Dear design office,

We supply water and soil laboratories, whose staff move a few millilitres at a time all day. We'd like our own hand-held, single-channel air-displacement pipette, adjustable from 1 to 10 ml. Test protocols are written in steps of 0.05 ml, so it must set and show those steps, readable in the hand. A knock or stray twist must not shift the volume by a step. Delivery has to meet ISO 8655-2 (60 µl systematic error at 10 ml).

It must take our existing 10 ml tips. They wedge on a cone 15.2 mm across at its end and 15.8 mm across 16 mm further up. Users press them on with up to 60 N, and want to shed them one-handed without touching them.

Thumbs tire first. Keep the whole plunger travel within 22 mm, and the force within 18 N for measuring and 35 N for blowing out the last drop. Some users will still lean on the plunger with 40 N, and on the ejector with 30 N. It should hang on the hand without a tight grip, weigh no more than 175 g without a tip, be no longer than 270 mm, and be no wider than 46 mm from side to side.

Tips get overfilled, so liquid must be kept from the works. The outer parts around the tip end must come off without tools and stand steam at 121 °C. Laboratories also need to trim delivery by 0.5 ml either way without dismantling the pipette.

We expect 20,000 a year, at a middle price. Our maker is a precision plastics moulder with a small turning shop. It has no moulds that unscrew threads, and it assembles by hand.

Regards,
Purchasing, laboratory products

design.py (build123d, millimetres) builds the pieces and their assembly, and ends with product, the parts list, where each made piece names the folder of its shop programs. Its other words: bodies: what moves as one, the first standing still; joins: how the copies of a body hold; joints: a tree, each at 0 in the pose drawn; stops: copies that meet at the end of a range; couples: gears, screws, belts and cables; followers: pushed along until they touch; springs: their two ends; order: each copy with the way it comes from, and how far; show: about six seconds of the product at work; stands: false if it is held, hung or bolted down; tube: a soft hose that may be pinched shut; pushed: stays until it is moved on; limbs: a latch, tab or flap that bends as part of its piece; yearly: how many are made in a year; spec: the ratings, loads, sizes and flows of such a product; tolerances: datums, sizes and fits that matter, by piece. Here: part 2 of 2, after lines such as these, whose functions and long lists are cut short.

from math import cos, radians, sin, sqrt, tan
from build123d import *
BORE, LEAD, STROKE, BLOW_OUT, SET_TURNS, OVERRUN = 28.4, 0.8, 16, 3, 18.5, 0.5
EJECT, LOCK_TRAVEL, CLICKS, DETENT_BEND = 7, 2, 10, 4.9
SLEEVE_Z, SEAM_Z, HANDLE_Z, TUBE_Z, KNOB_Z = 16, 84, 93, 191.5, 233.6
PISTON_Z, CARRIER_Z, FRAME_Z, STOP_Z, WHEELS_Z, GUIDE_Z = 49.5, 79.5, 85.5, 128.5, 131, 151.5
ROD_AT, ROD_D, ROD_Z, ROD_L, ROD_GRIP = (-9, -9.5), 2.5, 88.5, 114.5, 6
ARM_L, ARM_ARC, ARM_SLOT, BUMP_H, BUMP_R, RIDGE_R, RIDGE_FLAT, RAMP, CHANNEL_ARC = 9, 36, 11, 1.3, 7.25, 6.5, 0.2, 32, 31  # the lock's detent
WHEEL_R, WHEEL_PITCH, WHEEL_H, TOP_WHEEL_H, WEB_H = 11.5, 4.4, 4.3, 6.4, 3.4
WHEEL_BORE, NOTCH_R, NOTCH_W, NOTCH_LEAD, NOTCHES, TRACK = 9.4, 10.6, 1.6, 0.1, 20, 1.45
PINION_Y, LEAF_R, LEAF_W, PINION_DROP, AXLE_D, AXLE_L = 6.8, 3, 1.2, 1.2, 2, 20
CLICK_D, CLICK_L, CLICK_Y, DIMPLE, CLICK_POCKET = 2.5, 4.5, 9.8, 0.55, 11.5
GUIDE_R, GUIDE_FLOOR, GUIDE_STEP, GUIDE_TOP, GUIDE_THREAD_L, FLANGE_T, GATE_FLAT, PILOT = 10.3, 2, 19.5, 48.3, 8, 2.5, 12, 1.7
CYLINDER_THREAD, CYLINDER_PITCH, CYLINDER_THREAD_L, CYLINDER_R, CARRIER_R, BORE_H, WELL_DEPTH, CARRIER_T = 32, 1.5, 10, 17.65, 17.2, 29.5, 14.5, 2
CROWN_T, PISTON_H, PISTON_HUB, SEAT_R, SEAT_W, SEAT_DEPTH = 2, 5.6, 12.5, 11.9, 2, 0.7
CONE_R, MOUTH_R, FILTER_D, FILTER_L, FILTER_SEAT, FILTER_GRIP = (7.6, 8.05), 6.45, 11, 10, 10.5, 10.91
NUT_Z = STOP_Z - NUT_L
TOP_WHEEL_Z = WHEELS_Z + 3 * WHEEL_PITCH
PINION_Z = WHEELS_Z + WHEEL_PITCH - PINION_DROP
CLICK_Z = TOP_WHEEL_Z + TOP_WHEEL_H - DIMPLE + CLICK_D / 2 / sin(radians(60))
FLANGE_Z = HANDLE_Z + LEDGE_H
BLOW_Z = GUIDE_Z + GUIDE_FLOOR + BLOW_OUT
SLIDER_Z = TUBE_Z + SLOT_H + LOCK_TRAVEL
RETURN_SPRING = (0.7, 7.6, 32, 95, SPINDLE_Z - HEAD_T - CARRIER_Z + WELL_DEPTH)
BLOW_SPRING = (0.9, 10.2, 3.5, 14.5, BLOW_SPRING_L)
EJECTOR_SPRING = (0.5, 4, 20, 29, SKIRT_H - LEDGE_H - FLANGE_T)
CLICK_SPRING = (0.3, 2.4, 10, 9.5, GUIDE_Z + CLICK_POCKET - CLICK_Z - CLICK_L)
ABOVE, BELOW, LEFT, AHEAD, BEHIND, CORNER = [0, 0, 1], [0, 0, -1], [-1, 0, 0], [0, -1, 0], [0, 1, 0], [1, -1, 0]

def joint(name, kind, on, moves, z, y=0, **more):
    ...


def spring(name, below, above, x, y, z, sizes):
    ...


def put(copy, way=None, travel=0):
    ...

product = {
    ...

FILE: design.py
    "bodies": {
        "handle": [],
        "nut": ["Adjustment nut-1"],
        "spindle": ["Spindle-1", "Stop nut-1", "Stop clip-1", "Lock wheel-1", "Knob-1"],  # the lock wheel is keyed, and floats 0.3 between tube and knob
        "tube": ["Plunger tube-1"],
        "slider": ["Lock slider-1"],
        "piston": ["Piston-1", "Piston rod-1", "Piston seal-1", "Return spring-1"],
        "blow-out sleeve": ["Blow-out sleeve-1"],
        "ejector": ["Ejector button-1", "Ejector rod-1", "Rod clip-1", "Rod clip-2", "Ejector cap-1", "Ejector sleeve-1"],
        "top wheel": ["Top wheel-1"],
        "click pin": ["Click pin-1"],
        **{f"wheel {k}": [f"Digit wheel-{k}"] for k in (1, 2, 3)},
        **{f"pinion {k}": [f"Carry pinion-{k}"] for k in (1, 2, 3)},
    },

    "joins": [
        ["Pinion axle-1", "Frame-1", "press"], ["Knob-1", "Spindle-1", "press"], ["Piston-1", "Piston rod-1", "press"],
        ["Ejector button-1", "Ejector rod-1", "press"], ["Cone filter-1", "Cylinder-1", "press"], ["Friction plug-1", "Calibration screw-1", "press"],
        ["Display panel-1", "Handle-1", "snap"], ["Ejector sleeve-1", "Ejector cap-1", "snap"],
    ],
    "joints": [
        # The return spring holds it up, through the piston rod. The range is that at 10 ml; a lower setting ends it sooner
        joint("press", "slide", "handle", "nut", NUT_Z, range=[-STROKE - BLOW_OUT, 0], holds_by=["Piston rod-1", "Spindle-1"]),
        joint("setting", "slide", "nut", "tube", TUBE_Z, range=[-SET_TURNS * LEAD, OVERRUN * LEAD]),  # the tube rides on the spindle and is keyed to the guide, not to the nut
        joint("volume", "hinge", "tube", "spindle", KNOB_Z, range=[-360 * SET_TURNS, 360 * OVERRUN]),
        joint("lock", "slide", "tube", "slider", SLIDER_Z, range=[-LOCK_TRAVEL, 0], after={"detent": DETENT_BEND}, holds_by=["Lock slider-1", "Plunger tube-1"]),
        joint("piston", "slide", "handle", "piston", PISTON_Z, range=[-STROKE - BLOW_OUT, OVERRUN * LEAD]),
        joint("blow-out", "slide", "handle", "blow-out sleeve", BLOW_Z, range=[-BLOW_OUT, 0]),
        joint("eject", "slide", "handle", "ejector", SEAM_Z, range=[-EJECT, 0]),
        joint("top wheel", "hinge", "handle", "top wheel", TOP_WHEEL_Z, holds_by=["Click pin-1", "Top wheel-1"]),  # a click that yields to 20 N mm either way
        joint("click", "slide", "handle", "click pin", CLICK_Z, CLICK_Y, range=[0, 0.5]),
        *[joint(f"pinion {k + 1}", "hinge", "handle", f"pinion {k + 1}", PINION_Z + k * WHEEL_PITCH, PINION_Y) for k in range(3)],
        *[joint(f"wheel {k + 1}", "hinge", "handle", f"wheel {k + 1}", WHEELS_Z + k * WHEEL_PITCH) for k in range(3)],
    ],
    "stops": [
        {"joint": "press", "at": 0, "between": ["Adjustment nut-1", "Frame-1"]},
        {"joint": "blow-out", "at": 0, "between": ["Blow-out sleeve-1", "Calibration screw-1"]},
        {"joint": "blow-out", "at": -BLOW_OUT, "between": ["Blow-out sleeve-1", "Plunger guide-1"]},
        {"joint": "setting", "at": OVERRUN * LEAD, "between": ["Stop nut-1", "Adjustment nut-1"]},
        {"joint": "setting", "at": -SET_TURNS * LEAD, "between": ["Spindle-1", "Adjustment nut-1"]},
        {"joint": "lock", "at": 0, "between": ["Lock slider-1", "Knob-1"]},
        {"joint": "lock", "at": -LOCK_TRAVEL, "between": ["Lock slider-1", "Plunger tube-1"]},
        {"joint": "eject", "at": 0, "between": ["Rod clip-2", "Handle-1"]},
        {"joint": "eject", "at": -EJECT, "between": ["Ejector rod-1", "Carrier-1"]},
    ],
    "couples": [
        {"follows": "setting", "drive": "volume", "ratio": LEAD / 360, "between": ["Adjustment nut-1", "Spindle-1"]},
        {"follows": "top wheel", "drive": "volume", "ratio": 1, "between": ["Top wheel-1", "Spindle-1"]},
        *[{"follows": f"wheel {k}", "drive": f"pinion {k}", "ratio": 6 / NOTCHES, "between": [f"Digit wheel-{k}", f"Carry pinion-{k}"]} for k in (3, 2, 1)],
    ],
    "followers": [
        {"joint": "piston", "between": ["Piston rod-1", "Spindle-1"], "toward": 1},
        {"joint": "blow-out", "between": ["Blow-out sleeve-1", "Stop clip-1"], "toward": 1},
        {"joint": "click", "between": ["Click pin-1", "Top wheel-1"], "toward": -1},
        *[{"joint": f"pinion {k}", "between": [f"Carry pinion-{k}", above], "pushed": True} for k, above in ((3, "Top wheel-1"), (2, "Digit wheel-3"), (1, "Digit wheel-2"))],
    ],
    "limbs": [{"name": "detent", "of": "Lock slider-1", "box": [[-2.2, 4.6, -0.1], [2.2, BUMP_R + 0.1, ARM_L]], "at": [0, 5.6, SLIDER_Z + ARM_L], "axis": [-1, 0, 0], "range": [0, DETENT_BEND]}],
    "springs": [
        spring("Return", "handle", "piston", 0, 0, CARRIER_Z - WELL_DEPTH, RETURN_SPRING),
        spring("Blow-out", "handle", "blow-out sleeve", 0, 0, GUIDE_Z + GUIDE_FLOOR, BLOW_SPRING),
        spring("Ejector", "handle", "ejector", *ROD_AT, FLANGE_Z + FLANGE_T, EJECTOR_SPRING),
        spring("Click", "click pin", "handle", 0, CLICK_Y, CLICK_Z + CLICK_L, CLICK_SPRING),
    ],
    "order": [
        {"group": "metering screw", "steps": [put("Spindle-1"), put("Adjustment nut-1", BELOW, 15), put("Stop nut-1", BELOW, 8)]},
        {"group": "counter", "steps": [
            put("Frame-1"), put("Pinion axle-1", ABOVE, 25), put("@metering screw", BELOW, 160),
            *[put(f"{name}-{k}", ABOVE, 115) for k in (1, 2, 3) for name in ("Digit wheel", "Carry pinion")], put("Top wheel-1", ABOVE, 100)]},
        {"group": "calibration screw", "steps": [put("Calibration screw-1"), put("Friction plug-1", BEHIND, 5)]},
        {"group": "guide", "steps": [
            put("Plunger guide-1"), put("Blow-out spring-1", ABOVE, 55), put("Blow-out sleeve-1", ABOVE, 55), put("@calibration screw", ABOVE, 45),
            put("Click spring-1", BELOW, 14), put("Click pin-1", BELOW, 8)]},
        {"group": "piston", "steps": [put("Piston-1"), put("Piston seal-1", ABOVE, 12)]},
        {"group": "lower unit", "steps": [
            put("Carrier-1"), put("Return spring-1", ABOVE, 35), put("Piston rod-1", ABOVE, 70), put("@piston", BELOW, 15)]},
        put("Handle-1"), put("@counter", ABOVE, 135), put("@guide", ABOVE, 95),
        put("Guide screw-1", AHEAD, 15), put("Stop clip-1", LEFT, 12), put("Ejector rod-1", ABOVE, 155), put("Rod clip-2", CORNER, 10), put("Ejector cap-1", BELOW, 12),
        {"put": ["Rod clip-1"], "path": [[3.2, -3.2, 0], [0, 0, -16]]},
        put("Ejector spring-1", ABOVE, 80), put("Ejector button-1", ABOVE, 65), put("Plunger tube-1", ABOVE, 55), put("Lock wheel-1", ABOVE, 20), put("Lock slider-1", ABOVE, 20), put("Knob-1", ABOVE, 15),
        put("@lower unit", BELOW, 45), put("Cylinder-1", BELOW, 35), put("Cone filter-1", BELOW, 15), put("Ejector sleeve-1", BELOW, 90),
        put("Window-1", AHEAD, 12), put("Display panel-1", AHEAD, 15),  # the pipette is calibrated before these two go on
    ],
    "tolerances": {
        "Cylinder": {"features": [{"at": [BORE / 2, 0, PISTON_Z], "size": "H8", "ra": 0.4}, {"at": [FILTER_GRIP / 2, 0, FILTER_SEAT - 1.5], "size": [-0.05, 0.05]}]},
        "Piston": {"features": [{"at": [SEAT_R, 0, CROWN_T + SEAT_W / 2], "size": "h9", "ra": 0.8}]},
    },
    "spec": {
        "size": [None, None, 242],
        "work": [{"drive": "press", "by": "finger", "out": "piston", "travel": STROKE + BLOW_OUT}],
        "loads": [{"joint": "press", "newtons": 40}, {"joint": "eject", "newtons": 30}, {"joint": "volume", "newton_metres": 0.3}, {"on": "Cylinder-1", "newtons": 60, "way": ABOVE, "at": [0, 0, 0]}],
        "flows": [{"of": "air", "bar": 0.05, "in": [0, 0, 0.2], "out": [0, 0, PISTON_Z - 2]}],  # through the filter, to the room under the piston
    },
    "show": [
        {"move": {"press": -STROKE}, "seconds": 0.7}, {"move": {"press": 0}, "seconds": 0.7},
        {"move": {"press": -STROKE - BLOW_OUT}, "seconds": 0.8}, {"move": {"press": 0}, "seconds": 0.6},
        {"move": {"eject": -EJECT}, "seconds": 0.4}, {"move": {"eject": 0}, "seconds": 0.4},
        {"move": {"volume": -36}, "seconds": 2.5, "steady": True}, {"move": {"volume": -720}, "seconds": 1},
        {"move": {"detent": DETENT_BEND}, "seconds": 0.1}, {"move": {"lock": -LOCK_TRAVEL}, "seconds": 0.3}, {"move": {"detent": 0}, "seconds": 0.1},
    ],
}
